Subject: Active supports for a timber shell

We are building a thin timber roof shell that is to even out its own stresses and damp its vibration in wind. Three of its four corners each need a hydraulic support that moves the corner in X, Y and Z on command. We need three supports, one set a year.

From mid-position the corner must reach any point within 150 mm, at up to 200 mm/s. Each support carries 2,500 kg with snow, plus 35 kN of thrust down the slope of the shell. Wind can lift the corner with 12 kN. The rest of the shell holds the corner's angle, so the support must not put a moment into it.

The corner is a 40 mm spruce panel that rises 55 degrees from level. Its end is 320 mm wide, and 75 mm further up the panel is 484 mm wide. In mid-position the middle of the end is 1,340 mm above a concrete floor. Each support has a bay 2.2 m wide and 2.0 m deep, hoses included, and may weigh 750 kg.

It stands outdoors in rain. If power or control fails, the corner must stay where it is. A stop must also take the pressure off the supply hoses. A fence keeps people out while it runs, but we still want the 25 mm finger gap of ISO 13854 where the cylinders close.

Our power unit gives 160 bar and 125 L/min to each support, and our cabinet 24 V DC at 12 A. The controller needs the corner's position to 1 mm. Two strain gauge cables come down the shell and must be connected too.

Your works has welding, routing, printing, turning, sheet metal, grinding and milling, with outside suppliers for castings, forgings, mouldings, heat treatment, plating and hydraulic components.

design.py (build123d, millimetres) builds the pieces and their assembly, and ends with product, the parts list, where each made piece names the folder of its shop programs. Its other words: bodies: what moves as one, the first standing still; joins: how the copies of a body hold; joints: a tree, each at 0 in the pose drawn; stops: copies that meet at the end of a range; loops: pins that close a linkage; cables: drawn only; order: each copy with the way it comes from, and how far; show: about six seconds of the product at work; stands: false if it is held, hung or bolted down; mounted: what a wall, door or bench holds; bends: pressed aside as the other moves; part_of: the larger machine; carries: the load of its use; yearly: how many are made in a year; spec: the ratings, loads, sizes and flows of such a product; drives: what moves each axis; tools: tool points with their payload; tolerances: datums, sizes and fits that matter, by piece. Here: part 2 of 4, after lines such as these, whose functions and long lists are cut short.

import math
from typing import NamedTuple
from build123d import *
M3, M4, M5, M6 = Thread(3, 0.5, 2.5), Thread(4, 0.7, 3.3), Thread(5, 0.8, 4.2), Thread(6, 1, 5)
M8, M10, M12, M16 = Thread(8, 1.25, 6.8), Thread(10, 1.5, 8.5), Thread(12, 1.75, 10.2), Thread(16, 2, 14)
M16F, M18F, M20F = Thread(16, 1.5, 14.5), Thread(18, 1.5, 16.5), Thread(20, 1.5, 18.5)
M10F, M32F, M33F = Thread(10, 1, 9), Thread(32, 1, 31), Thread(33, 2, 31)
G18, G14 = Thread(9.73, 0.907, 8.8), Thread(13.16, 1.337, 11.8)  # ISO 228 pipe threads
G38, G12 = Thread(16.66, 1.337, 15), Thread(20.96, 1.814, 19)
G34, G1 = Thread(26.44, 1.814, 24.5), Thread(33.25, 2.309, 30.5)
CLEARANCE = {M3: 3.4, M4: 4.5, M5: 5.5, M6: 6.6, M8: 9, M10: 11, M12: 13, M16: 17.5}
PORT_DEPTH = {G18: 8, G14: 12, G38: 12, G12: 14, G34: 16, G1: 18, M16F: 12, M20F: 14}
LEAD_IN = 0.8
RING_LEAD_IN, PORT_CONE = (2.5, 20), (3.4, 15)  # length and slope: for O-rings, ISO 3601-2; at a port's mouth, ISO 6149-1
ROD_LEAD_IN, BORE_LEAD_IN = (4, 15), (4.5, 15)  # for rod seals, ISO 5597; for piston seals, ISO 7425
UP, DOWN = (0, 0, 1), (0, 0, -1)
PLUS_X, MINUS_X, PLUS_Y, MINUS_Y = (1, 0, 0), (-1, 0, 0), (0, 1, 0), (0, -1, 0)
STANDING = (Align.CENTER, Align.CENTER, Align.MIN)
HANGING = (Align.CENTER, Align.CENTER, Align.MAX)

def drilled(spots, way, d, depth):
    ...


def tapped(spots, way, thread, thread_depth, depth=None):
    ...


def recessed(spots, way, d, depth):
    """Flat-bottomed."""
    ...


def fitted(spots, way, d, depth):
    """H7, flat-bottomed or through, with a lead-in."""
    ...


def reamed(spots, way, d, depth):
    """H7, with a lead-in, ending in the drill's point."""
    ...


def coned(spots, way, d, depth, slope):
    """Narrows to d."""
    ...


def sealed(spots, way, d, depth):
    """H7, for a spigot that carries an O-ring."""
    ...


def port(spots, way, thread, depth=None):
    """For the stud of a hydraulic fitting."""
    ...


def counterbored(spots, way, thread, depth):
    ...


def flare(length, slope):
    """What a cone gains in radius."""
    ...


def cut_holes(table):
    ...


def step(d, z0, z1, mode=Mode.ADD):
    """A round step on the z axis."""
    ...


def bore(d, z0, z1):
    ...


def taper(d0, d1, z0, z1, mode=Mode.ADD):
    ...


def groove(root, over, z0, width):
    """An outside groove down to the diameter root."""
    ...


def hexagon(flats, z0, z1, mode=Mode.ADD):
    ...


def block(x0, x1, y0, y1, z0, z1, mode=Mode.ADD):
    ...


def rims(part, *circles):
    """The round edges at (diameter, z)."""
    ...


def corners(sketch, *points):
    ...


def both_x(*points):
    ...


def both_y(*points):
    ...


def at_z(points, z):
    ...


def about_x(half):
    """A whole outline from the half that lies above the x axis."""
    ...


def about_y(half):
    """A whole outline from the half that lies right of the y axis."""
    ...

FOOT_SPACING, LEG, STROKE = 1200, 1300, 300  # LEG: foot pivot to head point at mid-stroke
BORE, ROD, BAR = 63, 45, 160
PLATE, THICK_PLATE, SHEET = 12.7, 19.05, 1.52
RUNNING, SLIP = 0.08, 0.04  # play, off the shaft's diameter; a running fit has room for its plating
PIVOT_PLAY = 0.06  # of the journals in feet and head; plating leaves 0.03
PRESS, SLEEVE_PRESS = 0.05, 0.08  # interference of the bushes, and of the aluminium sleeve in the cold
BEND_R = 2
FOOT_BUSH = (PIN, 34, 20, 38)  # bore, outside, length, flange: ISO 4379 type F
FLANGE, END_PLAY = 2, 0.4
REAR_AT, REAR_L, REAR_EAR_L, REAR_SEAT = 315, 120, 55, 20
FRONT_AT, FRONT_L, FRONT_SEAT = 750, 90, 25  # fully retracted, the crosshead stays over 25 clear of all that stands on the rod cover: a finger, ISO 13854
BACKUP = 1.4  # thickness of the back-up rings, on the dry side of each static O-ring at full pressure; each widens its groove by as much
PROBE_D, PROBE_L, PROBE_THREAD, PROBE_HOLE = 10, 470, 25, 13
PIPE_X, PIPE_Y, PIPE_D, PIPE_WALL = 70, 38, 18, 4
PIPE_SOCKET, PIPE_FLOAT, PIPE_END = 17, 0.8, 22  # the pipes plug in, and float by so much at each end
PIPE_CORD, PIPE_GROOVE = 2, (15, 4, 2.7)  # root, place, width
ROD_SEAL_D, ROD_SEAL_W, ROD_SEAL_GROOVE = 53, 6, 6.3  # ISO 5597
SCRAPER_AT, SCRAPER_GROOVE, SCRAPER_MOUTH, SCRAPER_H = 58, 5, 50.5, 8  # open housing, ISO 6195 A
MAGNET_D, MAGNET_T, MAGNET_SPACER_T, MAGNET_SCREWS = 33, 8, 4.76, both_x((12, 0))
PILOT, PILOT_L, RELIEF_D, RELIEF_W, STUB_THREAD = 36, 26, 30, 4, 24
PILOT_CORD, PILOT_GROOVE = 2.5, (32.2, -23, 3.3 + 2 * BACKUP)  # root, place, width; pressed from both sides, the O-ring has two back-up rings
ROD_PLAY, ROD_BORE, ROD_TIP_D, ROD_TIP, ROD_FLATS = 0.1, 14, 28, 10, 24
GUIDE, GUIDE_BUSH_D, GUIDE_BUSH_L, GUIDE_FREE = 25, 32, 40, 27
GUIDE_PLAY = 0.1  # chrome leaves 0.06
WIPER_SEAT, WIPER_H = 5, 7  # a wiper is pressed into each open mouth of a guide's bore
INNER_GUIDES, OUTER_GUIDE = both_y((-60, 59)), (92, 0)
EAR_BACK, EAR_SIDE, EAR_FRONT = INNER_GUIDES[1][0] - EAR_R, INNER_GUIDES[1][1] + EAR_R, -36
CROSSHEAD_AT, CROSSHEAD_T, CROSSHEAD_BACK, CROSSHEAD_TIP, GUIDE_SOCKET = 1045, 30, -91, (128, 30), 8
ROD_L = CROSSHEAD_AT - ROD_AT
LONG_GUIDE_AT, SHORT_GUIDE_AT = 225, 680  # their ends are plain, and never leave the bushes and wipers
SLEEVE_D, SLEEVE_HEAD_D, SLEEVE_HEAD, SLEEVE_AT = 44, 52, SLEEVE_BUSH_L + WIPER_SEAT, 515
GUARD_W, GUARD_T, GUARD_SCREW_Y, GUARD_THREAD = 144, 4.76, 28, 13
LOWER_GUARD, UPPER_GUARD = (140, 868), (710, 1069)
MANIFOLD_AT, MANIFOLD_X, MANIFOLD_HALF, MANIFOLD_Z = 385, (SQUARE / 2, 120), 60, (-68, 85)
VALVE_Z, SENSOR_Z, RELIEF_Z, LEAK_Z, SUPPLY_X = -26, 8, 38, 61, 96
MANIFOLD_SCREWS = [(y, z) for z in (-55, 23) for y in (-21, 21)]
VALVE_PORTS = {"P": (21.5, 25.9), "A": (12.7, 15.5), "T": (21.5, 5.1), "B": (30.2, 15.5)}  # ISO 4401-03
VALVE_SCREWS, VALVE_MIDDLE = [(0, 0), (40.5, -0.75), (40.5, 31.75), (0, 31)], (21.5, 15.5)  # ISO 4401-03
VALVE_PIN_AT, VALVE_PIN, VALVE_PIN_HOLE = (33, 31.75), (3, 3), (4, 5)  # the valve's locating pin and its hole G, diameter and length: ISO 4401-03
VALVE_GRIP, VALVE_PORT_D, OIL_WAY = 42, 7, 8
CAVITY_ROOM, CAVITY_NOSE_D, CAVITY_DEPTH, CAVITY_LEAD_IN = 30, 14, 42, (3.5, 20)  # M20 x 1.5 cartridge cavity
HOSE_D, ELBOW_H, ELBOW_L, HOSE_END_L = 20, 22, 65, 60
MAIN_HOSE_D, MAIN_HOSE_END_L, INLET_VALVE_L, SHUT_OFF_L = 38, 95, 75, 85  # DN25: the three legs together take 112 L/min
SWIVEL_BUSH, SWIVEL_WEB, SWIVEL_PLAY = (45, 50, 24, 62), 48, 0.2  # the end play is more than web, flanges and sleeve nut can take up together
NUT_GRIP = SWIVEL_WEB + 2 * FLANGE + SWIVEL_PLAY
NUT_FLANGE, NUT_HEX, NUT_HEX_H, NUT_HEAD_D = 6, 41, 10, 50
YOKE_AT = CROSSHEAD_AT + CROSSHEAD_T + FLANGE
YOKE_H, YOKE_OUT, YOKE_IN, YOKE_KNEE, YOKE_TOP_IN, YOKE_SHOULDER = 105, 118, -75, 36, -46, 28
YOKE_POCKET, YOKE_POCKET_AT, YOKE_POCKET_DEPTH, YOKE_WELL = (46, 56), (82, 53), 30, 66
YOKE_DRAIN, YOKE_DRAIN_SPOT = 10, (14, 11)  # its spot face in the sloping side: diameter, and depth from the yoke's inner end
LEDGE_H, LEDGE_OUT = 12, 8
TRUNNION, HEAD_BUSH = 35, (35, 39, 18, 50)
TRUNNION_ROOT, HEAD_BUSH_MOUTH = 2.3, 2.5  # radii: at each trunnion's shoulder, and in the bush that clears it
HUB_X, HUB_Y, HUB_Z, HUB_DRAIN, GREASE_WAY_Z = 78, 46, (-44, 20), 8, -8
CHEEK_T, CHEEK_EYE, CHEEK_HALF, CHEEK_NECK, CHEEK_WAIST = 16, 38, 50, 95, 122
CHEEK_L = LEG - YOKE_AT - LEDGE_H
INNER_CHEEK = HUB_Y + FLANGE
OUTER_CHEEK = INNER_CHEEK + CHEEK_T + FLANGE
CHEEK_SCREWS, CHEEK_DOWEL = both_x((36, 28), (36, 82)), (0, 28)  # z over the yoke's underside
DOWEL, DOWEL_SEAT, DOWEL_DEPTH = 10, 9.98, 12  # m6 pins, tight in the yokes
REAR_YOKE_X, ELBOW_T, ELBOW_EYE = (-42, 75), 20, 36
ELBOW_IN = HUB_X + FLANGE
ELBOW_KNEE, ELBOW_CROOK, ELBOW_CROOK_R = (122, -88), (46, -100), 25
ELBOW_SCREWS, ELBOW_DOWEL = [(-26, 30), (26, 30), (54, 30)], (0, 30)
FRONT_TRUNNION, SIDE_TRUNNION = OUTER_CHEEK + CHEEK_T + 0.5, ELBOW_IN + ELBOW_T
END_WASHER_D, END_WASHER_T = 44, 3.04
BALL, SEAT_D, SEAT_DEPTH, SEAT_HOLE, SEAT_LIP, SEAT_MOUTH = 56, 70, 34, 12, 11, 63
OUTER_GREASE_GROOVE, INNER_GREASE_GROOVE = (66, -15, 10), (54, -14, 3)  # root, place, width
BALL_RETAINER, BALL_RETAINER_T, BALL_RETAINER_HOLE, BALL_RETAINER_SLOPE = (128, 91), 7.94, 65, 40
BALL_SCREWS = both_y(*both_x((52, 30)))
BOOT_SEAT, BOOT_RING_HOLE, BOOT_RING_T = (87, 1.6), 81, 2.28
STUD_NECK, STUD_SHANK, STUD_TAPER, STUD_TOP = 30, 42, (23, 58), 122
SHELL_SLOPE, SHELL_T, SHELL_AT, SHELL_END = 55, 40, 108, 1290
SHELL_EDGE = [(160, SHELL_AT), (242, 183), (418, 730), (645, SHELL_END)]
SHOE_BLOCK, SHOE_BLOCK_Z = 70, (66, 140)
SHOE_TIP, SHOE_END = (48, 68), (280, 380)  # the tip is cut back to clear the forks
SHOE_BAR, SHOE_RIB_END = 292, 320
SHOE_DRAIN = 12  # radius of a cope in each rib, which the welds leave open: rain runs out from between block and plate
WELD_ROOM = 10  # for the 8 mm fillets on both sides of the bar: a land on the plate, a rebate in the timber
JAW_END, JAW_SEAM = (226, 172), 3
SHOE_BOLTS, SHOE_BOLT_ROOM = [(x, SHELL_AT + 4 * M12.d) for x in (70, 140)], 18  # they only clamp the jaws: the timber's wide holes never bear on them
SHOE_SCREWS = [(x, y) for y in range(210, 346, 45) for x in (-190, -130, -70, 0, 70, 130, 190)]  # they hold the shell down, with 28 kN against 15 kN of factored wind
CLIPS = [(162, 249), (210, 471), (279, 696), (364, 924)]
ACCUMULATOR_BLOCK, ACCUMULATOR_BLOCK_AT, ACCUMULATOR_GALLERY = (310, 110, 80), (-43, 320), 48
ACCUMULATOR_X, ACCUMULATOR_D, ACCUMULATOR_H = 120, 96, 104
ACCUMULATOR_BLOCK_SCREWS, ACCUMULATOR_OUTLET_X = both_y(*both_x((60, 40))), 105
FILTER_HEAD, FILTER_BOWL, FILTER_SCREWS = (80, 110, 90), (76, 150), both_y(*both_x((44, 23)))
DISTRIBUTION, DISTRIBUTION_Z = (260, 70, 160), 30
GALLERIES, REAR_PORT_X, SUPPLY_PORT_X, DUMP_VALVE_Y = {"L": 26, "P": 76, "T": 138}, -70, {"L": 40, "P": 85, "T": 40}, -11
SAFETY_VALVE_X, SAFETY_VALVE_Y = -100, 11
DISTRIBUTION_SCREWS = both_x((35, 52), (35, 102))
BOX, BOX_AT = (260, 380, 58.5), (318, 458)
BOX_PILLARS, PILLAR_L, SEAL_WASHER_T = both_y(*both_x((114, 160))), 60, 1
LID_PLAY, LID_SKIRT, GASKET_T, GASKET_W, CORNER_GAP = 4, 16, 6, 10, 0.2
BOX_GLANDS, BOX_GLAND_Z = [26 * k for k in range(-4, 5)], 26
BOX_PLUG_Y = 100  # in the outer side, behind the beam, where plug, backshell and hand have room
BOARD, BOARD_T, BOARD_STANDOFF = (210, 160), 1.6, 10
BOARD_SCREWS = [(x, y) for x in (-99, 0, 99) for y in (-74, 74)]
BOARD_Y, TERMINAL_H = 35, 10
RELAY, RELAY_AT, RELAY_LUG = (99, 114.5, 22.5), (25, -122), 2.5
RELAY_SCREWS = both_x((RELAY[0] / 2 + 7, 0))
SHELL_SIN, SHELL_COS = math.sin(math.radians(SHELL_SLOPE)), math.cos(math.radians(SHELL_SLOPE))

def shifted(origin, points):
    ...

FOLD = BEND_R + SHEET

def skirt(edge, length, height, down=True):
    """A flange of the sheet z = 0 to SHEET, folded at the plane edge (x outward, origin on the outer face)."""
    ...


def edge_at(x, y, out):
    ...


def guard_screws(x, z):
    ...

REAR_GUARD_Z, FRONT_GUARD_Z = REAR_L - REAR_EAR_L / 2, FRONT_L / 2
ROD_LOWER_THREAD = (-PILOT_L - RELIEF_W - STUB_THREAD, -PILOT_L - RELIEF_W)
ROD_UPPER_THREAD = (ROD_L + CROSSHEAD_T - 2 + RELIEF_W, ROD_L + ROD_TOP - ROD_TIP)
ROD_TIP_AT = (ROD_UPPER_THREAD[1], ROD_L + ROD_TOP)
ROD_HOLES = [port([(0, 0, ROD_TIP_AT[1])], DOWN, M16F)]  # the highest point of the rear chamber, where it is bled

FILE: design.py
def piston_rod_blank():
    low, high, d, shoulder = ROD_LOWER_THREAD[0], ROD_UPPER_THREAD[1], ROD - ROD_PLAY, ROD_L - ROD_LEAD_IN[0]
    with BuildPart() as part:
        step(M33F.d, low, high)
        step(ROD_TIP_D, *ROD_TIP_AT)
        step(PILOT - SLIP, -PILOT_L, ROD_UPPER_THREAD[0] - RELIEF_W)
        step(d, 0, shoulder)
        taper(d, d - 2 * flare(*ROD_LEAD_IN), shoulder, ROD_L)
        chamfer(rims(part, (M33F.d, low), (M33F.d, high)), 1.5)
        chamfer(rims(part, (d, 0), (PILOT - SLIP, -PILOT_L), (PILOT - SLIP, ROD_UPPER_THREAD[0] - RELIEF_W)), 0.8)
        groove(RELIEF_D, PILOT, ROD_LOWER_THREAD[1], RELIEF_W)
        groove(RELIEF_D, PILOT, ROD_UPPER_THREAD[0] - RELIEF_W, RELIEF_W)
        groove(PILOT_GROOVE[0], PILOT, *PILOT_GROOVE[1:])
        bore(ROD_BORE, low, ROD_TIP_AT[1])
        cut_holes(ROD_HOLES)
    return part.part


def make_piston_rod():
    """The spanner flats lie on the tip, where no seal passes."""
    with BuildPart() as part:
        add(piston_rod_blank())
        for side in (-1, 1):
            block(-ROD, ROD, side * ROD_FLATS / 2, side * ROD, *ROD_TIP_AT, Mode.SUBTRACT)
    return part.part


def on_valve_face(x, y):
    """A point of the ISO 4401-03 pattern on the manifold's outer face. A, with the full edges of the 2:1 spool, feeds the rear chamber; B, with half, the rod chamber."""
    return (MANIFOLD_X[1], x - VALVE_MIDDLE[0], VALVE_Z + VALVE_MIDDLE[1] - y)


def cavity(spots, way):
    """With a seat for the O-ring at its mouth, and a lead-in for the seal on the cartridge's nose."""
    floors = [tuple(Vector(spot) + Vector(way) * CAVITY_ROOM) for spot in spots]
    return [port(spots, way, M20F, CAVITY_ROOM), coned(spots, way, M20F.d, *PORT_CONE), reamed(spots, way, CAVITY_NOSE_D, CAVITY_DEPTH), coned(floors, way, CAVITY_NOSE_D, *CAVITY_LEAD_IN)]


def manifold_side(side, z):
    return [(PIPE_X, side * MANIFOLD_HALF, z)], (0, -side, 0)


VALVE_AT = {name: on_valve_face(*xy) for name, xy in VALVE_PORTS.items()}
HOSE_PORTS = [(MANIFOLD_X[1], PIPE_Y, RELIEF_Z), (MANIFOLD_X[1], 0, RELIEF_Z), (MANIFOLD_X[1], -PIPE_Y, LEAK_Z)]  # pressure, tank, leak oil
PIPE_PORTS = both_y((PIPE_X, PIPE_Y, MANIFOLD_Z[1]))  # leak oil, rod chamber
MANIFOLD_PLUGS = [
    port([(SUPPLY_X, PIPE_Y, MANIFOLD_Z[0])], UP, G38, RELIEF_Z - MANIFOLD_Z[0]),  # pressure gallery
    port([(SUPPLY_X, 0, MANIFOLD_Z[1])], DOWN, G38, MANIFOLD_Z[1] - VALVE_AT["T"][2] + 3),  # tank gallery
    port([(PIPE_X, -PIPE_Y, MANIFOLD_Z[0])], UP, G38, RELIEF_Z - MANIFOLD_Z[0]),  # gallery of the rear chamber
]
CHECK_VALVE = (SUPPLY_X, MANIFOLD_HALF, VALVE_AT["P"][2])  # from the pressure gallery to the port P: no oil runs back out of a leg
COVER_PORT, COVER_PORT_RECESS = [(MANIFOLD_X[0], 0, SENSOR_Z)], (16, 1.5)
MANIFOLD_HOLES = [
    drilled([VALVE_AT["P"], VALVE_AT["T"]], MINUS_X, VALVE_PORT_D, MANIFOLD_X[1] - SUPPLY_X + 1),
    drilled([VALVE_AT["A"], VALVE_AT["B"]], MINUS_X, VALVE_PORT_D, MANIFOLD_X[1] - PIPE_X + 1),
    tapped([on_valve_face(*xy) for xy in VALVE_SCREWS], MINUS_X, M5, 10),
    drilled([on_valve_face(*VALVE_PIN_AT)], MINUS_X, *VALVE_PIN_HOLE),
    port(HOSE_PORTS, MINUS_X, G12),
    drilled(HOSE_PORTS[1:], MINUS_X, 10, MANIFOLD_X[1] - PIPE_X + 1),
    *counterbored([(MANIFOLD_X[1], y, z) for y, z in MANIFOLD_SCREWS], MINUS_X, M8, MANIFOLD_X[1] - MANIFOLD_X[0]),
    *MANIFOLD_PLUGS,
    *cavity([CHECK_VALVE], MINUS_Y), drilled([CHECK_VALVE], MINUS_Y, OIL_WAY, MANIFOLD_HALF + 1),
    *sealed(PIPE_PORTS, DOWN, PIPE_D, PIPE_SOCKET),
    drilled(PIPE_PORTS[1:], DOWN, G38.core, MANIFOLD_Z[1] - VALVE_Z),  # gallery of the rod chamber
    drilled(PIPE_PORTS[:1], DOWN, 10, MANIFOLD_Z[1] - LEAK_Z + 2),
    *(holes for side in (-1, 1) for z in (VALVE_Z, RELIEF_Z) for holes in cavity(*manifold_side(side, z))),
    *(drilled(*manifold_side(side, VALVE_Z), OIL_WAY, MANIFOLD_HALF - 8) for side in (-1, 1)),  # seat valves to the ports A and B
    *(drilled(*manifold_side(side, RELIEF_Z), OIL_WAY, MANIFOLD_HALF + 1) for side in (-1, 1)),  # relief valves to the tank
    *(port(*manifold_side(side, SENSOR_Z), G14, MANIFOLD_HALF - PIPE_Y) for side in (-1, 1)),
    drilled(*manifold_side(-1, SENSOR_Z), OIL_WAY, MANIFOLD_HALF + 1),
    drilled(COVER_PORT, PLUS_X, 10, PIPE_X - MANIFOLD_X[0] + 2),
    recessed(COVER_PORT, PLUS_X, *COVER_PORT_RECESS),
]


def make_manifold():
    with BuildPart() as part:
        block(*MANIFOLD_X, -MANIFOLD_HALF, MANIFOLD_HALF, *MANIFOLD_Z)
        cut_holes(MANIFOLD_HOLES)
    return part.part


PIPE_AT = MANIFOLD_AT + MANIFOLD_Z[1] - PIPE_SOCKET + PIPE_FLOAT
PIPE_L = FRONT_AT + PIPE_SOCKET - PIPE_FLOAT - PIPE_AT
PIPE_GROOVES = (PIPE_GROOVE[1], PIPE_L - sum(PIPE_GROOVE[1:]))
PIPE_BACKUPS = (PIPE_GROOVES[0] + PIPE_GROOVE[2], PIPE_GROOVES[1] - BACKUP)


def make_pipe():
    with BuildPart() as part:
        step(PIPE_D - RUNNING, 0, PIPE_L)
        chamfer(part.edges().filter_by(GeomType.CIRCLE), 0.5)
        step(PIPE_D, PIPE_END, PIPE_L - PIPE_END)
        taper(PIPE_D - RUNNING, PIPE_D, PIPE_END - 2, PIPE_END)
        taper(PIPE_D, PIPE_D - RUNNING, PIPE_L - PIPE_END, PIPE_L - PIPE_END + 2)
        bore(PIPE_D - 2 * PIPE_WALL, 0, PIPE_L)
        for z in (PIPE_GROOVES[0], PIPE_BACKUPS[1]):
            groove(PIPE_GROOVE[0], PIPE_D, z, PIPE_GROOVE[2] + BACKUP)
    return part.part


# ---------------------------------------------------------------- guide

GUIDES = INNER_GUIDES + [OUTER_GUIDE]
CROSSHEAD_HOLES = [
    fitted([(0, 0, 0)], UP, PILOT, CROSSHEAD_T),
    fitted(at_z(GUIDES, 0), UP, GUIDE, GUIDE_SOCKET),
    *counterbored(at_z(GUIDES, CROSSHEAD_T), DOWN, M10, CROSSHEAD_T - GUIDE_SOCKET),
    tapped(guard_screws(CROSSHEAD_BACK, CROSSHEAD_T / 2), PLUS_X, M6, GUARD_THREAD),
    tapped([(CROSSHEAD_TIP[0], 0, CROSSHEAD_T / 2)], MINUS_X, M12, 18),  # for an eye bolt, by which the leg is lifted and guyed
]


def make_crosshead():
    with BuildPart() as part:
        with BuildSketch() as outline:
            Polygon(*about_x([(CROSSHEAD_BACK, EAR_SIDE), (EAR_FRONT, EAR_SIDE), CROSSHEAD_TIP]), align=None)
            fillet(outline.vertices(), 16)
        extrude(amount=CROSSHEAD_T)
        cut_holes(CROSSHEAD_HOLES)
    return part.part


LONG_GUIDE_L, SHORT_GUIDE_L = (CROSSHEAD_AT + GUIDE_SOCKET - z for z in (LONG_GUIDE_AT, SHORT_GUIDE_AT))
GUIDE_THREAD = 22


def guide_rod_hole(length):
    return tapped([(0, 0, length)], DOWN, M10, GUIDE_THREAD)


def guide_rod(length):
    """Its lower end is a cone, which leads it through the wipers."""
    d = GUIDE - GUIDE_PLAY
    with BuildPart() as part:
        taper(d - 2 * flare(*RING_LEAD_IN), d, 0, RING_LEAD_IN[0])
        step(d, RING_LEAD_IN[0], length)
        chamfer(rims(part, (d, length)), 1)
        cut_holes([guide_rod_hole(length)])
    return part.part


def make_long_guide_rod():
    return guide_rod(LONG_GUIDE_L)


def make_short_guide_rod():
    return guide_rod(SHORT_GUIDE_L)


SLEEVE_SHOULDER = FRONT_AT + FRONT_L - SLEEVE_AT
SLEEVE_L, SLEEVE_SEAT = SLEEVE_SHOULDER + SLEEVE_HEAD, 50


def make_guide_sleeve():
    with BuildPart() as part:
        step(SLEEVE_D - 1, 0, SLEEVE_SHOULDER)
        step(SLEEVE_D + SLEEVE_PRESS, SLEEVE_SHOULDER - SLEEVE_SEAT, SLEEVE_SHOULDER)
        with Locations((0, 0, SLEEVE_SHOULDER - SLEEVE_SEAT)):
            Cone((SLEEVE_D - 1) / 2, (SLEEVE_D + SLEEVE_PRESS) / 2, 2, align=HANGING)
        step(SLEEVE_HEAD_D, SLEEVE_SHOULDER, SLEEVE_L)
        bore(GUIDE_FREE, 0, SLEEVE_L)
        bore(GUIDE_BUSH_D, SLEEVE_SHOULDER, SLEEVE_L)
        chamfer(rims(part, (SLEEVE_D - 1, 0), (SLEEVE_HEAD_D, SLEEVE_L), (GUIDE_BUSH_D, SLEEVE_L)), 1)
    return part.part


def guard_blank(start, end, screws):
    """Along y from its lower end."""
    with BuildSketch() as blank:
        RectangleRounded(GUARD_W, end - start, 6, align=(Align.CENTER, Align.MIN))
        with Locations(*both_x(*((GUARD_SCREW_Y, z - start) for z in screws))):
            Circle(CLEARANCE[M6] / 2, mode=Mode.SUBTRACT)
    return blank.sketch


LOWER_GUARD_SCREWS, UPPER_GUARD_SCREWS = (REAR_AT + REAR_GUARD_Z, FRONT_AT + FRONT_GUARD_Z), (CROSSHEAD_AT + CROSSHEAD_T / 2,)


def lower_guard_blank():
    return guard_blank(*LOWER_GUARD, LOWER_GUARD_SCREWS)


def upper_guard_blank():
    return guard_blank(*UPPER_GUARD, UPPER_GUARD_SCREWS)


def make_lower_guard():
    with BuildPart() as part:
        extrude(lower_guard_blank(), amount=GUARD_T)
    return part.part


def make_upper_guard():
    with BuildPart() as part:
        extrude(upper_guard_blank(), amount=GUARD_T)
    return part.part


# ---------------------------------------------------------------- head

def flanged_bush(inside, outside, length, flange, mouth=0):
    """The bore is drawn as fitted. mouth: its radius at the flange, in place of the chamfer."""
    with BuildPart() as part:
        step(outside + PRESS, FLANGE - length, 0)
        chamfer(rims(part, (outside + PRESS, FLANGE - length)), 0.5)
        step(flange, 0, FLANGE)
        bore(inside, FLANGE - length, FLANGE)
        if mouth:
            fillet(rims(part, (inside, FLANGE)), mouth)
        chamfer(rims(part, (inside, FLANGE), (inside, FLANGE - length)), 0.5)
    return part.part


def make_cheek_bush():
    """Serves the elbows too."""
    return flanged_bush(*HEAD_BUSH, HEAD_BUSH_MOUTH)


def make_swivel_bush():
    return flanged_bush(*SWIVEL_BUSH)


NUT_HEX_AT = (NUT_GRIP + NUT_FLANGE, NUT_GRIP + NUT_FLANGE + NUT_HEX_H)


def sleeve_nut_blank():
    with BuildPart() as part:
        step(SWIVEL_BUSH[0] - PIVOT_PLAY, 0, NUT_GRIP)
        step(SWIVEL_BUSH[3], NUT_GRIP, NUT_HEX_AT[0])
        step(NUT_HEAD_D, *NUT_HEX_AT)
        bore(M33F.d, 0, NUT_HEX_AT[1])
        chamfer(rims(part, (SWIVEL_BUSH[0] - PIVOT_PLAY, 0), (SWIVEL_BUSH[3], NUT_HEX_AT[0]), (NUT_HEAD_D, NUT_HEX_AT[1])), 1)
    return part.part


def make_sleeve_nut():
    """Clamps the crosshead on the piston rod; the yoke swivels on it."""
    with BuildPart() as part:
        add(sleeve_nut_blank())
        bore(NUT_HEAD_D + 1, *NUT_HEX_AT)
        hexagon(NUT_HEX, *NUT_HEX_AT)
        bore(M33F.d, *NUT_HEX_AT)
    return part.part


def yoke_side_holes(y, screws, dowel):
    way = (0, -math.copysign(1, y), 0)
    return [tapped([(x, y, z) for x, z in screws], way, M10, 18), reamed([(dowel[0], y, dowel[1])], way, DOWEL_SEAT, DOWEL_DEPTH + 2)]


SWIVEL_BORE = [fitted([(0, 0, 0)], UP, SWIVEL_BUSH[1], SWIVEL_WEB), fitted([(0, 0, SWIVEL_WEB)], DOWN, SWIVEL_BUSH[1], 1)]
YOKE_SIDES = (-OUTER_CHEEK, INNER_CHEEK)
YOKE_DRAIN_AT = [(YOKE_IN, 0, SWIVEL_WEB + YOKE_DRAIN / 2 + 0.5)]
FRONT_YOKE_HOLES = [recessed([(0, 0, YOKE_H)], DOWN, YOKE_WELL, YOKE_H - SWIVEL_WEB), *SWIVEL_BORE,
                    recessed(YOKE_DRAIN_AT, PLUS_X, *YOKE_DRAIN_SPOT), drilled(YOKE_DRAIN_AT, PLUS_X, YOKE_DRAIN, -YOKE_IN - YOKE_WELL / 2 + 1),  # drains the well at its lowest point
                    *(holes for y in YOKE_SIDES for holes in yoke_side_holes(y, CHEEK_SCREWS, CHEEK_DOWEL))]
REAR_YOKE_HOLES = [*SWIVEL_BORE, *(holes for y in (-ELBOW_IN, ELBOW_IN) for holes in yoke_side_holes(y, ELBOW_SCREWS, ELBOW_DOWEL))]


def yoke_pocket():
    with BuildSketch() as pocket:
        with Locations(YOKE_POCKET_AT):
            RectangleRounded(*YOKE_POCKET, 10)
    return pocket.sketch


def make_front_yoke():
    low, high = YOKE_SIDES
    with BuildPart() as part:
        with BuildSketch(Plane.XZ.offset(-high)) as outline:
            Polygon((YOKE_IN, 0), (YOKE_OUT, 0), (YOKE_OUT, YOKE_H), (YOKE_TOP_IN, YOKE_H), (YOKE_IN, YOKE_KNEE), align=None)
            fillet(corners(outline, (YOKE_OUT, YOKE_H)), YOKE_SHOULDER)
            fillet(corners(outline, (YOKE_TOP_IN, YOKE_H), (YOKE_IN, YOKE_KNEE)), 8)
        extrude(amount=high - low)
        block(YOKE_IN, YOKE_OUT, low - LEDGE_OUT, high + LEDGE_OUT, 0, LEDGE_H)  # the cheeks stand on its ledges
        for y, way in ((low, PLUS_Y), (high, MINUS_Y)):
            extrude(Plane.XZ.offset(-y) * yoke_pocket(), amount=YOKE_POCKET_DEPTH, dir=way, mode=Mode.SUBTRACT)
        cut_holes(FRONT_YOKE_HOLES)
    return part.part


def make_rear_yoke():
    with BuildPart() as part:
        block(*REAR_YOKE_X, -ELBOW_IN, ELBOW_IN, 0, SWIVEL_WEB)
        block(*REAR_YOKE_X, -ELBOW_IN - LEDGE_OUT, ELBOW_IN + LEDGE_OUT, 0, LEDGE_H)
        cut_holes(REAR_YOKE_HOLES)
    return part.part


def on_cheek(points, z):
    """Places given on the yoke, as they lie on a cheek or elbow whose origin is the head point."""
    return [(x, y + YOKE_AT - LEG, z) for x, y in points]


def eye_bore(thickness):
    return [fitted([(0, 0, thickness)], DOWN, HEAD_BUSH[1], thickness), fitted([(0, 0, 0)], UP, HEAD_BUSH[1], 1)]


CHEEK_HOLES = [*eye_bore(CHEEK_T), *counterbored(on_cheek(CHEEK_SCREWS, CHEEK_T), DOWN, M10, CHEEK_T), reamed(on_cheek([CHEEK_DOWEL], CHEEK_T), DOWN, DOWEL, CHEEK_T)]
ELBOW_HOLES = [*eye_bore(ELBOW_T), drilled(on_cheek(ELBOW_SCREWS, ELBOW_T), DOWN, CLEARANCE[M10], ELBOW_T), reamed(on_cheek([ELBOW_DOWEL], ELBOW_T), DOWN, DOWEL, ELBOW_T)]


def tangent_point(point, r, side):
    """Where a line from point touches the circle of radius r about the origin."""
    angle = math.atan2(point[1], point[0]) + side * math.acos(r / math.hypot(*point))
    return (r * math.cos(angle), r * math.sin(angle))


def make_cheek():
    neck, waist = (CHEEK_EYE, -CHEEK_NECK), (CHEEK_HALF, -CHEEK_WAIST)
    with BuildPart() as part:
        with BuildSketch() as outline:
            Polygon(*about_y([(CHEEK_HALF, -CHEEK_L), waist, neck, (CHEEK_EYE, 0)]), align=None)
            Circle(CHEEK_EYE)
            fillet(corners(outline, *both_x(neck, waist)), 20)
            fillet(corners(outline, *both_x((CHEEK_HALF, -CHEEK_L))), 4)
        extrude(amount=CHEEK_T)
        chamfer(part.edges().group_by(Axis.Z)[0], LEAD_IN)  # leads it over the yoke
        cut_holes(CHEEK_HOLES)
    return part.part


def make_elbow():
    """Reaches from the hub's side round the front forks to the rear yoke."""
    inner, outer = REAR_YOKE_X
    heel = (inner, YOKE_AT + SWIVEL_WEB - LEG)
    with BuildPart() as part:
        with BuildSketch() as outline:
            Polygon(tangent_point(ELBOW_CROOK, ELBOW_EYE, -1), ELBOW_CROOK, heel, (inner, -CHEEK_L), (outer, -CHEEK_L), ELBOW_KNEE, tangent_point(ELBOW_KNEE, ELBOW_EYE, 1), align=None)
            Circle(ELBOW_EYE)
            fillet(corners(outline, ELBOW_CROOK), ELBOW_CROOK_R)
            fillet(corners(outline, ELBOW_KNEE), 40)
            fillet(corners(outline, heel, (inner, -CHEEK_L), (outer, -CHEEK_L)), 4)
        extrude(amount=ELBOW_T)
        cut_holes(ELBOW_HOLES)
    return part.part


HUB_FACES, HUB_FLOOR = (HUB_X - END_PLAY / 2, HUB_Y - END_PLAY / 2), -HUB_Z[0] - SEAT_DEPTH
GREASE_PORT = (SIDE_TRUNNION, 0, GREASE_WAY_Z)
HUB_HOLES = [
    fitted([(0, 0, HUB_Z[1])], DOWN, SEAT_D, HUB_Z[1] + SEAT_DEPTH),
    tapped(at_z(BALL_SCREWS, HUB_Z[1]), DOWN, M10, 20),
    *(tapped([(0, side * FRONT_TRUNNION, 0)], (0, -side, 0), M8, 16) for side in (-1, 1)),
    tapped([GREASE_PORT], MINUS_X, M10F, 8, SIDE_TRUNNION - SEAT_D / 2 + 1),
    drilled([(0, 0, HUB_Z[0])], UP, HUB_DRAIN, HUB_FLOOR),
]


def make_hub():
    with BuildPart() as part:
        block(-HUB_FACES[0], HUB_FACES[0], -HUB_FACES[1], HUB_FACES[1], *HUB_Z)
        Cylinder((TRUNNION - PIVOT_PLAY) / 2, 2 * FRONT_TRUNNION, rotation=(90, 0, 0))
        Cylinder((TRUNNION - PIVOT_PLAY) / 2, 2 * SIDE_TRUNNION, rotation=(0, 90, 0))
        ends = [e for e in part.edges().filter_by(GeomType.CIRCLE) if e.arc_center.length > HUB_X + 1]
        roots = [e for e in part.edges().filter_by(GeomType.CIRCLE) if e.arc_center.length < HUB_X]
        chamfer(ends, LEAD_IN)
        fillet(roots, TRUNNION_ROOT)
        cut_holes(HUB_HOLES)
    return part.part


def end_washer_blank():
    with BuildSketch() as blank:
        Circle(END_WASHER_D / 2)
        Circle(CLEARANCE[M8] / 2, mode=Mode.SUBTRACT)
    return blank.sketch


def make_end_washer():
    """Keeps the cheeks on their trunnion."""
    with BuildPart() as part:
        extrude(end_washer_blank(), amount=END_WASHER_T)
    return part.part


def ball_width(z):
    return 2 * math.sqrt((BALL / 2) ** 2 - z**2)


LOWER_SEAT_HOLES = [drilled([(OUTER_GREASE_GROOVE[0] / 2, 0, INNER_GREASE_GROOVE[1] + INNER_GREASE_GROOVE[2] / 2)], MINUS_X, 2.5, 6.5)]


def lower_seat_blank():
    """Grease runs round the outside, enters by the inner groove and leaves, with any water, at the pole."""
    root, z, width = INNER_GREASE_GROOVE
    with BuildPart() as part:
        step(SEAT_D - SLIP, -SEAT_DEPTH, 0)
        chamfer(rims(part, (SEAT_D - SLIP, -SEAT_DEPTH)), 1)
        Sphere(BALL / 2, mode=Mode.SUBTRACT)
        bore(SEAT_HOLE, -SEAT_DEPTH, 0)
        bore(root, z, z + width)
        groove(OUTER_GREASE_GROOVE[0], SEAT_D, *OUTER_GREASE_GROOVE[1:])
    return part.part


def make_lower_seat():
    with BuildPart() as part:
        add(lower_seat_blank())
        cut_holes(LOWER_SEAT_HOLES)
    return part.part


def make_upper_seat():
    with BuildPart() as part:
        step(SEAT_D - SLIP, 0, HUB_Z[1])
        chamfer(rims(part, (SEAT_D - SLIP, 0)), 1)
        Sphere(BALL / 2, mode=Mode.SUBTRACT)
        taper(ball_width(SEAT_LIP), SEAT_MOUTH, SEAT_LIP, HUB_Z[1], Mode.SUBTRACT)
    return part.part


def hub_top(hole):
    with BuildSketch() as blank:
        RectangleRounded(*BALL_RETAINER, 12)
        Circle(hole / 2, mode=Mode.SUBTRACT)
    return blank.sketch


BOOT_AT = BALL_RETAINER_T - BOOT_SEAT[1]
BALL_RETAINER_HOLES = [
    drilled(at_z(BALL_SCREWS, BALL_RETAINER_T), DOWN, CLEARANCE[M10], BALL_RETAINER_T),
    coned([(0, 0, BOOT_AT)], DOWN, BALL_RETAINER_HOLE, BOOT_AT - 1, BALL_RETAINER_SLOPE),
]


def make_ball_retainer():
    with BuildPart() as part:
        extrude(hub_top(BALL_RETAINER_HOLE), amount=BALL_RETAINER_T)
        bore(BOOT_SEAT[0], BOOT_AT, BALL_RETAINER_T)
        cut_holes(BALL_RETAINER_HOLES)
    return part.part


def boot_ring_blank():
    with BuildSketch() as blank:
        add(hub_top(BOOT_RING_HOLE))
        with Locations(*BALL_SCREWS):
            Circle(CLEARANCE[M10] / 2, mode=Mode.SUBTRACT)
    return blank.sketch


def make_boot_ring():
    """Clamps the boot's flange in the retainer."""
    with BuildPart() as part:
        extrude(boot_ring_blank(), amount=BOOT_RING_T)
    return part.part


STUD_HOLES = [tapped([(0, 0, STUD_TOP)], DOWN, M16, 30)]


def make_ball_stud(ball=BALL - PIVOT_PLAY):
    with BuildPart() as part:
        Sphere(ball / 2)
        taper(STUD_NECK, STUD_SHANK - SLIP, *STUD_TAPER)
        step(STUD_SHANK - SLIP, STUD_TAPER[1], STUD_TOP)
        fillet([e for e in part.edges().filter_by(GeomType.CIRCLE) if abs(e.radius - STUD_NECK / 2) < 1], 3)
        chamfer(rims(part, (STUD_SHANK - SLIP, STUD_TOP)), 1)
        cut_holes(STUD_HOLES)
    return part.part


SHOE_BLOCK_H = SHOE_BLOCK_Z[1] - SHOE_BLOCK_Z[0]

SHOE_BLOCK_HOLES = [fitted([(0, 0, 0)], UP, STUD_SHANK, STUD_TOP - SHOE_BLOCK_Z[0]), drilled([(0, 0, 0)], UP, CLEARANCE[M16], SHOE_BLOCK_H)]


def make_shoe_block():
    with BuildPart() as part:
        Box(SHOE_BLOCK, SHOE_BLOCK, SHOE_BLOCK_H, align=STANDING)
        cut_holes(SHOE_BLOCK_HOLES)
    return part.part


SHOE_SLOT = ((SHELL_T / 2 + PLATE) * SHELL_SIN + SHOE_BLOCK / 2) / SHELL_COS  # where the plate's back meets the block's front
SHOE_HEEL = (SHOE_BAR / 2, SHELL_AT - PLATE)
WOOD_SCREW, WOOD_SCREW_L = 6, 50
SHOE_BOLT_HOLES = [drilled(at_z(both_x(*SHOE_BOLTS), 0), UP, CLEARANCE[M12], PLATE)]


def shoe_plate_blank():
    with BuildSketch() as blank:
        slot = SHOE_BLOCK / 2 + 0.1
        Polygon(*about_y([(slot, SHOE_SLOT), (slot, SHOE_TIP[1]), SHOE_TIP, (SHOE_HEEL[0], SHOE_HEEL[1] - WELD_ROOM), JAW_END, SHOE_END]), align=None)
        fillet(corners(blank, *both_x(SHOE_END)), 20)
    return blank.sketch


def make_shoe_plate():
    with BuildPart() as part:
        extrude(shoe_plate_blank(), amount=PLATE)
        with Locations(*(Plane((x, y, 0), z_dir=DOWN) for x, y in SHOE_SCREWS)):
            CounterSinkHole(CLEARANCE[M6] / 2, WOOD_SCREW, counter_sink_angle=90)
        cut_holes(SHOE_BOLT_HOLES)
    return part.part


JAW_HOLES = [tapped(at_z(SHOE_BOLTS, PLATE), DOWN, M12, PLATE, PLATE)]


def shoe_jaw_blank():
    with BuildSketch() as blank:
        Polygon((JAW_SEAM / 2, SHOE_HEEL[1]), SHOE_HEEL, JAW_END, (JAW_SEAM / 2, JAW_END[1]), align=None)
        fillet(blank.vertices(), 2)
    return blank.sketch


def make_shoe_jaw():
    """The timber lies on the two jaws, and bears up against the far end of the plate; no screw is pulled out of the wood."""
    with BuildPart() as part:
        extrude(shoe_jaw_blank(), amount=PLATE)
        cut_holes(JAW_HOLES)
    return part.part


def shoe_bar_blank():
    with BuildSketch() as blank:
        Rectangle(SHOE_BAR, SHELL_T)
    return blank.sketch


def make_shoe_bar():
    """The timber's end grain bears on it. It is welded to the plate along both sides."""
    with BuildPart() as part:
        extrude(shoe_bar_blank(), amount=PLATE)
    return part.part


def shoe_rib_blank():
    """Beside the block, on the plate's back; x toward the shell's middle and y up, from the head point."""
    over_plate = lambda y, by: (y * SHELL_COS - (SHELL_T / 2 + PLATE + by) * SHELL_SIN, y * SHELL_SIN + (SHELL_T / 2 + PLATE + by) * SHELL_COS)
    tip, back = over_plate(SHOE_TIP[1], 0), 6 - SHOE_BLOCK / 2
    with BuildSketch() as blank:
        Polygon(tip, over_plate(SHOE_RIB_END, 0), over_plate(SHOE_RIB_END, 12), (back, SHOE_BLOCK_Z[1]), (back, tip[1] + 20), align=None)
        with Locations(over_plate(SHOE_SLOT + SHOE_DRAIN, 0)):
            Circle(SHOE_DRAIN, mode=Mode.SUBTRACT)
    return blank.sketch


def make_shoe_rib():
    with BuildPart() as part:
        extrude(shoe_rib_blank(), amount=PLATE)
    return part.part


CLIP_SCREW_X = 11
SHELL_HOLES = [
    drilled(at_z(SHOE_SCREWS, -SHELL_T / 2), UP, 4.2, 37.5),
    drilled(at_z(shifted((-CLIP_SCREW_X, 0), CLIPS), SHELL_T / 2), DOWN, 2.8, 22),
]
SHELL_BOLT_HOLES = [drilled(at_z(both_x(*SHOE_BOLTS), -SHELL_T / 2), UP, SHOE_BOLT_ROOM, SHELL_T)]


def make_shell_corner():
    with BuildPart() as part:
        with BuildSketch(Plane.XY.offset(-SHELL_T / 2)):
            with BuildLine():
                for side in (-1, 1):
                    edge = [(side * x, y) for x, y in SHELL_EDGE]
                    Line(*edge[:2])
                    ThreePointArc(*edge[1:])
                for end in (0, -1):
                    Line(*both_x(SHELL_EDGE[end]))
            make_face()
        extrude(amount=SHELL_T, dir=UP)
        block(-SHELL_EDGE[1][0], SHELL_EDGE[1][0], SHELL_AT, SHELL_AT + WELD_ROOM, -SHELL_T / 2, WELD_ROOM - SHELL_T / 2, Mode.SUBTRACT)
        cut_holes(SHELL_HOLES + SHELL_BOLT_HOLES)
    return part.part


# ---------------------------------------------------------------- blocks and junction box

ACC_X, ACC_Y, ACC_Z = ACCUMULATOR_BLOCK
ACCUMULATOR_PORTS, ACCUMULATOR_OUTLET = both_x((ACCUMULATOR_X, 0, ACC_Z)), (ACCUMULATOR_OUTLET_X, ACC_Y / 2, ACCUMULATOR_GALLERY)
GAUGE_PORT, TEST_PORT = (0, 0, ACC_Z), (0, ACC_Y / 2, ACCUMULATOR_GALLERY)
ACCUMULATOR_BLOCK_HOLES = [
    port([(ACC_X / 2, 0, ACCUMULATOR_GALLERY)], MINUS_X, G34, ACC_X / 2 + 1),
    drilled([(-ACC_X / 2, 0, ACCUMULATOR_GALLERY)], PLUS_X, G34.core, ACC_X / 2 + 1),
    tapped([(-ACC_X / 2, y, ACCUMULATOR_GALLERY + z) for y, z in FILTER_SCREWS], PLUS_X, M8, 23),
    port(ACCUMULATOR_PORTS, DOWN, G12, ACC_Z - ACCUMULATOR_GALLERY),
    port([ACCUMULATOR_OUTLET], MINUS_Y, G1, ACC_Y / 2),
    port([GAUGE_PORT], DOWN, G14, ACC_Z - ACCUMULATOR_GALLERY),
    port([TEST_PORT], MINUS_Y, G14, ACC_Y / 2),
    *counterbored(at_z(ACCUMULATOR_BLOCK_SCREWS, ACC_Z), DOWN, M8, ACC_Z),
]


def make_accumulator_block():
    with BuildPart() as part:
        Box(*ACCUMULATOR_BLOCK, align=STANDING)
        cut_holes(ACCUMULATOR_BLOCK_HOLES)
    return part.part


DIS_X, DIS_Y, DIS_Z = DISTRIBUTION
END_PORTS = {side: [(side * DIS_X / 2, 0, GALLERIES[line]) for line in "PTL"] for side in (-1, 1)}  # to the front legs
REAR_PORTS = [(REAR_PORT_X, -DIS_Y / 2, GALLERIES[line]) for line in "PTL"]  # to the rear leg
SUPPLY_PORTS = {line: (x, -DIS_Y / 2, GALLERIES[line]) for line, x in SUPPLY_PORT_X.items()}
SWITCH_PORT = (0, -DIS_Y / 2, GALLERIES["P"])
DUMP_VALVE = (0, DUMP_VALVE_Y, DIS_Z)  # its stem stands beside the tank gallery
SAFETY_VALVE, DRAIN_VALVE = ((x, SAFETY_VALVE_Y, DIS_Z) for x in (SAFETY_VALVE_X, SUPPLY_PORT_X["P"]))
VENTING_VALVES = [SAFETY_VALVE, DUMP_VALVE, DRAIN_VALVE]  # each from the pressure gallery to the tank's; nothing shuts between them and the accumulators
DISTRIBUTION_HOLES = [
    *(port(END_PORTS[side], (-side, 0, 0), G12, DIS_X / 2 + 1) for side in (-1, 1)),
    port([*REAR_PORTS, SUPPLY_PORTS["L"]], PLUS_Y, G12, DIS_Y / 2),
    port([SUPPLY_PORTS["P"], SUPPLY_PORTS["T"]], PLUS_Y, G1, DIS_Y / 2 + 3),
    port([SWITCH_PORT], PLUS_Y, G14, DIS_Y / 2),
    *cavity(VENTING_VALVES, DOWN), drilled(VENTING_VALVES, DOWN, 10, DIS_Z - GALLERIES["P"]),
    *counterbored([(x, -DIS_Y / 2, z) for x, z in DISTRIBUTION_SCREWS], PLUS_Y, M8, DIS_Y),
]


def make_distribution_block():
    with BuildPart() as part:
        Box(*DISTRIBUTION, align=STANDING)
        cut_holes(DISTRIBUTION_HOLES)
    return part.part


LID = (BOX[0] + 2 * (SHEET + LID_PLAY), BOX[1] + 2 * (SHEET + LID_PLAY))
LID_Z = SHEET + SEAL_WASHER_T + PILLAR_L  # the gasket is squeezed by a third
BOARD_STANDOFFS, RELAY_STANDOFFS = shifted((0, BOARD_Y), BOARD_SCREWS), shifted(RELAY_AT, RELAY_SCREWS)
STANDOFF_D, STANDOFF_THREAD = 4.2, 4.5
LID_HOLES = [recessed(at_z(BOX_PILLARS, 0), UP, CLEARANCE[M6], SHEET)]
BOX_HOLES = [
    *LID_HOLES,
    recessed(at_z(BOARD_STANDOFFS + RELAY_STANDOFFS, 0), UP, STANDOFF_D, SHEET),
    recessed([(x, BOX[1] / 2, BOX_GLAND_Z) for x in BOX_GLANDS], MINUS_Y, M16F.d + 0.3, SHEET),
]


def make_junction_box():
    """Floor, front and back; the two sides are welded in all round."""
    x, y, height = BOX
    with BuildPart() as part:
        block(-x / 2, x / 2, FOLD - y / 2, y / 2 - FOLD, 0, SHEET)
        for side in (-1, 1):
            skirt(edge_at(0, side * y / 2, (0, side, 0)), x, height, down=False)
        cut_holes(BOX_HOLES)
    return part.part


def box_side_blank(socket):
    """x along the box's y, and y up from the box's underside."""
    with BuildSketch() as blank:
        with Locations((0, SHEET)):
            Rectangle(BOX[1] - 2 * SHEET, BOX[2] - SHEET, align=(Align.CENTER, Align.MIN))
        fillet(blank.vertices().group_by(Axis.Y)[0], BEND_R)
        if socket:
            with Locations((BOX_PLUG_Y, BOX_GLAND_Z)):
                Circle(M32F.d / 2 + 0.15, mode=Mode.SUBTRACT)
    return blank.sketch


def make_box_side():
    with BuildPart() as part:
        extrude(box_side_blank(socket=False), amount=SHEET)
    return part.part


def make_socket_side():
    with BuildPart() as part:
        extrude(box_side_blank(socket=True), amount=SHEET)
    return part.part


def make_box_lid():
    """Its skirts only shed the rain: their open corners lie outside the gasket."""
    (x, y), wall = LID, (SHEET - LID_SKIRT, -BEND_R)
    with BuildPart() as part:
        block(FOLD - x / 2, x / 2 - FOLD, FOLD - y / 2, y / 2 - FOLD, 0, SHEET)
        for side in (-1, 1):
            skirt(edge_at(side * x / 2, 0, (side, 0, 0)), y - 2 * FOLD, LID_SKIRT)
            skirt(edge_at(0, side * y / 2, (0, side, 0)), x - 2 * FOLD, LID_SKIRT)
            block(side * x / 2, side * (x / 2 - SHEET), SHEET + CORNER_GAP - y / 2, y / 2 - SHEET - CORNER_GAP, *wall)
            block(SHEET + CORNER_GAP - x / 2, x / 2 - SHEET - CORNER_GAP, side * y / 2, side * (y / 2 - SHEET), *wall)
        cut_holes(LID_HOLES)
    return part.part


def lid_gasket_blank():
    with BuildSketch() as blank:
        RectangleRounded(LID[0] - 2 * FOLD, LID[1] - 2 * FOLD, 2)
        offset(amount=-GASKET_W, mode=Mode.SUBTRACT)
    return blank.sketch


def make_lid_gasket():
    with BuildPart() as part:
        extrude(lid_gasket_blank(), amount=GASKET_T)
    return part.part


def make_interface_board():
    with BuildPart() as part:
        with BuildSketch():
            Rectangle(*BOARD)
            with Locations(*BOARD_SCREWS):
                Circle(1.6, mode=Mode.SUBTRACT)
        extrude(amount=BOARD_T)
    return part.part


# ---------------------------------------------------------------- bought parts

SOCKET_HEADS = {M3: (5.5, 2.5), M4: (7, 3), M5: (8.5, 4), M6: (10, 5), M8: (13, 6), M10: (16, 8), M12: (18, 10), M16: (24, 14)}  # head, key
BUTTON_HEADS = {M6: (10.5, 3.3, 4), M8: (14, 4.4, 5), M10: (17.5, 5.5, 6)}  # head, height, key


def shank(thread, length):
    tip = min(0.6, 0.12 * thread.d)
    step(thread.d, tip - length, 0)
    with Locations((0, 0, -length)):
        Cone(thread.d / 2 - tip, thread.d / 2, tip, align=STANDING)


def make_cap_screw(thread, length):
    head, key = SOCKET_HEADS[thread]
    with BuildPart() as part:
        step(head, 0, thread.d)
        chamfer(rims(part, (head, thread.d)), 0.09 * thread.d)
        hexagon(key, 0.45 * thread.d, thread.d, Mode.SUBTRACT)
        shank(thread, length)
    return part.part


def make_button_screw(thread, length):
    head, height, key = BUTTON_HEADS[thread]
    with BuildPart() as part:
        step(head, 0, height)
        chamfer(rims(part, (head, height)), 0.7 * height)
        hexagon(key, 0.4 * height, height, Mode.SUBTRACT)
        shank(thread, length)
    return part.part


def make_wood_screw(d, length):
    with BuildPart() as part:
        with BuildSketch(Plane.XZ):
            Polygon((0, 0), (0, -length), (0.04 * d, -length), (d / 2, 1.2 * d - length), (d / 2, -d / 2), (d, 0), align=None)
        revolve(axis=Axis.Z)
        hexagon(0.6 * d, -0.35 * d, 0, Mode.SUBTRACT)
    return part.part


def make_set_screw(thread, length):
    with BuildPart() as part:
        shank(thread, length)
        hexagon(thread.d / 2, -thread.d / 2, 0, Mode.SUBTRACT)
    return part.part


def make_nut(thread, flats, height):
    with BuildPart() as part:
        hexagon(flats, 0, height)
        bore(thread.d, 0, height)
    return part.part


def make_dowel(length):
    with BuildPart() as part:
        step(DOWEL, 0, length)
        chamfer(part.edges().filter_by(GeomType.CIRCLE), 1)
        cut_holes([tapped([(0, 0, length)], DOWN, M6, 10)])  # for a puller
    return part.part


def make_anchor():
    """Stud, washer and nut; what lies in the concrete is left off."""
    with BuildPart() as part:
        step(20, -PLATE, 24)
        step(37, 0, 3)
        hexagon(30, 3, 21)
    return part.part


def make_foot_bush():
    """ISO 4379: sold with its bore at E6, which closes to H8 in the seat."""
    return flanged_bush(*FOOT_BUSH)


def make_guide_bush(length):
    with BuildPart() as part:
        step(GUIDE_BUSH_D + PRESS, 0, length)
        bore(GUIDE, 0, length)
        chamfer(part.edges().filter_by(GeomType.CIRCLE), 0.5)
    return part.part


def make_o_ring(inside, cord):
    with BuildPart() as part:
        Torus((inside + cord) / 2, cord / 2)
    return part.part


def make_rod_seal():
    with BuildPart() as part:
        with BuildSketch(Plane.XZ):
            r, root = ROD / 2, ROD_SEAL_D / 2
            Polygon((r - 0.35, 0.3), (r + 1.2, 0.3), ((r + root) / 2, 2.5), (root - 1.2, 0.3), (root + 0.2, 0.3), (root, ROD_SEAL_W), (r, ROD_SEAL_W), align=None)
        revolve(axis=Axis.Z)
    return part.part


def make_scraper():
    """Its lip stands out of the gland."""
    with BuildPart() as part:
        with BuildSketch(Plane.XZ):
            r, root, heel = ROD / 2, ROD_SEAL_D / 2 + 0.1, SCRAPER_GROOVE - 0.1
            Polygon((r + 0.5, 0), (root, 0), (root, heel), (SCRAPER_MOUTH / 2 - 0.1, heel), (SCRAPER_MOUTH / 2 - 0.1, SCRAPER_H - 1), (r - 0.35, SCRAPER_H), (r + 1, heel - 1), align=None)
        revolve(axis=Axis.Z)
    return part.part


def make_wiper():
    """From the mouth of its seat; the lip stands out."""
    with BuildPart() as part:
        with BuildSketch(Plane.XZ):
            r, case, lip = GUIDE / 2, (GUIDE_BUSH_D + PRESS) / 2, WIPER_H - WIPER_SEAT
            Polygon((r + 0.5, -WIPER_SEAT), (case - 0.4, -WIPER_SEAT), (case, 0.4 - WIPER_SEAT), (case, 0), (r + 2, 0), (r + 0.8, lip), (r - 0.3, lip), (r + 0.8, -1), align=None)
        revolve(axis=Axis.Z)
    return part.part


BOOT_WALL, BOOT_FOLDS = 2.5, [(40, 36), (28, 39), (37, 47), (24, 50), (30, 55)]  # radius and height of its outside; the wall is measured across


def make_ball_boot():
    """About the ball's centre. Its flange is squeezed by a fifth; its neck is stretched by 5% over the stud, under the shoe block."""
    seat, flange, neck, top = HUB_Z[1] + BOOT_AT, BOOT_SEAT[0] / 2 - 0.5, STUD_SHANK / 2 - 1.1, SHOE_BLOCK_Z[0]
    root = BOOT_FOLDS[0][0]
    with BuildPart() as part:
        with BuildSketch(Plane.XZ):
            Polygon((root - 1.5, seat), (flange, seat), (flange, seat + 2), (root, seat + 2), *BOOT_FOLDS, (neck + 4, STUD_TAPER[1]), (neck + 4, top), (neck, top), (neck, STUD_TAPER[1] - 0.5),
                    *((r - BOOT_WALL, z - 0.5) for r, z in BOOT_FOLDS[::-1]), align=None)
        revolve(axis=Axis.Z)
    return part.part


def make_magnet():
    with BuildPart() as part:
        step(MAGNET_D, 0, MAGNET_T)
        bore(PROBE_HOLE + 0.5, 0, MAGNET_T)
        cut_holes([recessed(at_z(MAGNET_SCREWS, 0), UP, CLEARANCE[M4], MAGNET_T)])
    return part.part


PROBE_HEAD = 95


def make_probe():
    with BuildPart() as part:
        step(15, -PROBE_HEAD, -75)
        step(44, -75, -10)
        hexagon(46, -10, 0)
        step(M18F.d, 0, PROBE_THREAD)
        step(PROBE_D, PROBE_THREAD, PROBE_L)
    return part.part


def stud(thread):
    step(thread.d, -PORT_DEPTH[thread], 0)


def make_plug(thread, head):
    with BuildPart() as part:
        stud(thread)
        step(head, 0, 4)
        hexagon(round(thread.d / 2), -2, 4, Mode.SUBTRACT)
    return part.part


def make_bleed_screw(thread, flats):
    with BuildPart() as part:
        stud(thread)
        hexagon(flats, 0, 6)
        step(8, 6, 13)
    return part.part


NIPPLE_THREAD = 5.5


def make_grease_nipple():
    with BuildPart() as part:
        step(M10F.d, -NIPPLE_THREAD, 0)
        hexagon(11, 0, 3.5)
        step(4.8, 3.5, 8)
        with Locations((0, 0, 8)):
            Sphere(3.25)
    return part.part


def make_hose_end():
    with BuildPart() as part:
        stud(G12)
        hexagon(27, 0, 20)
        step(25, 20, HOSE_END_L)
        bore(HOSE_D, HOSE_END_L - 6, HOSE_END_L)
        bore(11, -PORT_DEPTH[G12], HOSE_END_L)
    return part.part


MAIN_BORE = 23


def make_main_hose_end():
    """Stud adaptor, swivel nut and ferrule."""
    with BuildPart() as part:
        stud(G1)
        hexagon(41, 0, 12)
        step(36, 12, 18)
        hexagon(46, 18, 42)
        step(30, 42, 50)
        step(45, 50, MAIN_HOSE_END_L)
        bore(MAIN_HOSE_D, MAIN_HOSE_END_L - 6, MAIN_HOSE_END_L)
        bore(MAIN_BORE, -PORT_DEPTH[G1], MAIN_HOSE_END_L)
    return part.part


def make_hose_elbow():
    """The hose leaves along x."""
    with BuildPart() as part:
        stud(G12)
        hexagon(27, 0, 8)
        step(26, 8, ELBOW_H + 13)
        with Locations(Plane((0, 0, ELBOW_H), z_dir=PLUS_X)):
            Cylinder(8.5, 24, align=STANDING)
            with Locations((0, 0, 22)):
                Cylinder(12.5, ELBOW_L - 22, align=STANDING)
            Cylinder(5, ELBOW_L, align=STANDING, mode=Mode.SUBTRACT)
            with Locations((0, 0, ELBOW_L)):
                Cylinder(HOSE_D / 2, 6, align=HANGING, mode=Mode.SUBTRACT)
        bore(11, -PORT_DEPTH[G12], ELBOW_H + 6)
    return part.part


def make_coupling():
    with BuildPart() as part:
        stud(G12)
        hexagon(30, 0, 16)
        step(36, 16, 38)
        step(24, 38, 52)
        bore(11, -PORT_DEPTH[G12], 52)
    return part.part


def make_main_coupling():
    with BuildPart() as part:
        stud(G1)
        hexagon(46, 0, 20)
        step(52, 20, 55)
        step(38, 55, 75)
        bore(MAIN_BORE, -PORT_DEPTH[G1], 75)
    return part.part


def make_return_adaptor():
    """24 degree cone 28 L, ISO 8434-1. It has no valve, so the way to the tank can't be shut."""
    with BuildPart() as part:
        stud(G1)
        hexagon(41, 0, 12)
        step(36, 12, 26)
        bore(MAIN_BORE, -PORT_DEPTH[G1], 26)
        taper(28, 30.8, 19.4, 26, Mode.SUBTRACT)
    return part.part


SHUT_OFF_NECK, SHUT_OFF_STEM = 14, 50
SHUT_OFF_RING, SHUT_OFF_NUT = (40, 2.5), (41, 12)  # retaining ring and lock nut of an adjustable stud G1, ISO 1179-3: across, and top over the port's face
SHUT_OFF_PLUG = (85, 46, SHUT_OFF_STEM)


def make_shut_off_valve():
    """In its line body, with the coil along x: it is turned until the coil is upright, and locked there by the nut on its stud.
    It stands as while energised; its poppet is left off."""
    x, y, z = SHUT_OFF_PLUG
    with BuildPart() as part:
        block(-30, 45, -30, 30, SHUT_OFF_NECK, SHUT_OFF_L)
        fillet(part.edges().filter_by(Axis.Z), 4)
        stud(G1)
        step(G1.d, 0, SHUT_OFF_NECK)
        step(SHUT_OFF_RING[0], 0, SHUT_OFF_RING[1])
        hexagon(SHUT_OFF_NUT[0], SHUT_OFF_RING[1], SHUT_OFF_NUT[1])
        with Locations(Plane((45, 0, z), z_dir=PLUS_X)):
            for d, length in ((38, 14), (20, 74)):
                Cylinder(d / 2, length, align=STANDING)
            with Locations((0, 0, 14)):
                Cylinder(22, 52, align=STANDING)
        block(x - 11, x + 11, 0, y, z - 11, z + 11)
        bore(MAIN_BORE, -PORT_DEPTH[G1], SHUT_OFF_L)
        bore(G1.d, SHUT_OFF_L - PORT_DEPTH[G1] - 2, SHUT_OFF_L)
    return part.part


def make_inlet_valve():
    """Its poppet is left off."""
    with BuildPart() as part:
        stud(G1)
        hexagon(46, 0, INLET_VALVE_L)
        bore(MAIN_BORE, -PORT_DEPTH[G1], INLET_VALVE_L)
        bore(G1.d, INLET_VALVE_L - PORT_DEPTH[G1] - 2, INLET_VALVE_L)
    return part.part


def cartridge():
    """Nose, stem and thread of a cartridge valve."""
    step(CAVITY_NOSE_D - 0.05, 2 - CAVITY_DEPTH, -CAVITY_ROOM)
    step(CAVITY_NOSE_D - 1, -CAVITY_ROOM, -PORT_DEPTH[M20F])
    stud(M20F)


COIL_PLUG = (42, 0, 36)


def make_seat_valve(open_way):
    """As it stands while energised."""
    with BuildPart() as part:
        cartridge()
        hexagon(24, 0, 10)
        step(36, 10, 56)
        step(20, 56, 64)
        block(14, COIL_PLUG[0], -11, 11, COIL_PLUG[2] - 11, COIL_PLUG[2] + 11)
        if open_way:
            bore(OIL_WAY, -CAVITY_DEPTH, -16)
            with Locations((0, 0, PIPE_Y - MANIFOLD_HALF)):
                Cylinder(3.5, CAVITY_NOSE_D, rotation=(0, 90, 0), mode=Mode.SUBTRACT)
    return part.part


def make_relief_valve():
    with BuildPart() as part:
        cartridge()
        hexagon(24, 0, 10)
        step(21, 10, 36)
        hexagon(13, 36, 42)
        step(8, 42, 52)
    return part.part


def make_drain_valve():
    with BuildPart() as part:
        step(30, 32, 48)
        chamfer(part.edges().filter_by(GeomType.CIRCLE), 2)
        with Locations((0, 0, 32)), PolarLocations(17, 8):
            Cylinder(4, 16, align=STANDING, mode=Mode.SUBTRACT)
        cartridge()
        hexagon(24, 0, 10)
        step(12, 10, 32)
    return part.part


def make_pressure_gauge():
    """Its dial looks up, with a tick at every 25 bar."""
    dial = 41
    with BuildPart() as part:
        step(63, 18, 38)
        step(68, 38, 45)
        chamfer(rims(part, (63, 18), (68, 45)), 1.5)
        bore(60, dial, 45)
        with Locations((0, 0, dial)):
            with PolarLocations(25, 11, start_angle=-45, angular_range=270, endpoint=True):
                Box(6, 1, 0.4, align=HANGING, mode=Mode.SUBTRACT)
            Box(1.5, 22, 1, align=(Align.CENTER, Align.MIN, Align.MIN), rotation=(0, 0, -38))
        step(6, dial, dial + 2)
        hexagon(19, 0, 18)
        stud(G14)
    return part.part


def make_test_point():
    """With its screw cap."""
    with BuildPart() as part:
        stud(G14)
        hexagon(19, 0, 9)
        step(14, 9, 16)
        step(18, 16, 37)
        chamfer(rims(part, (18, 37)), 1)
    return part.part


def make_check_valve():
    with BuildPart() as part:
        cartridge()
        step(24, 0, 5)
        hexagon(10, -2, 5, Mode.SUBTRACT)
    return part.part


SENSOR_L = 78


def make_pressure_sensor():
    with BuildPart() as part:
        stud(G14)
        hexagon(22, 0, 10)
        step(21, 10, 48)
        step(14, 48, SENSOR_L)
    return part.part


VALVE_PLUG = (78, 88, -68)
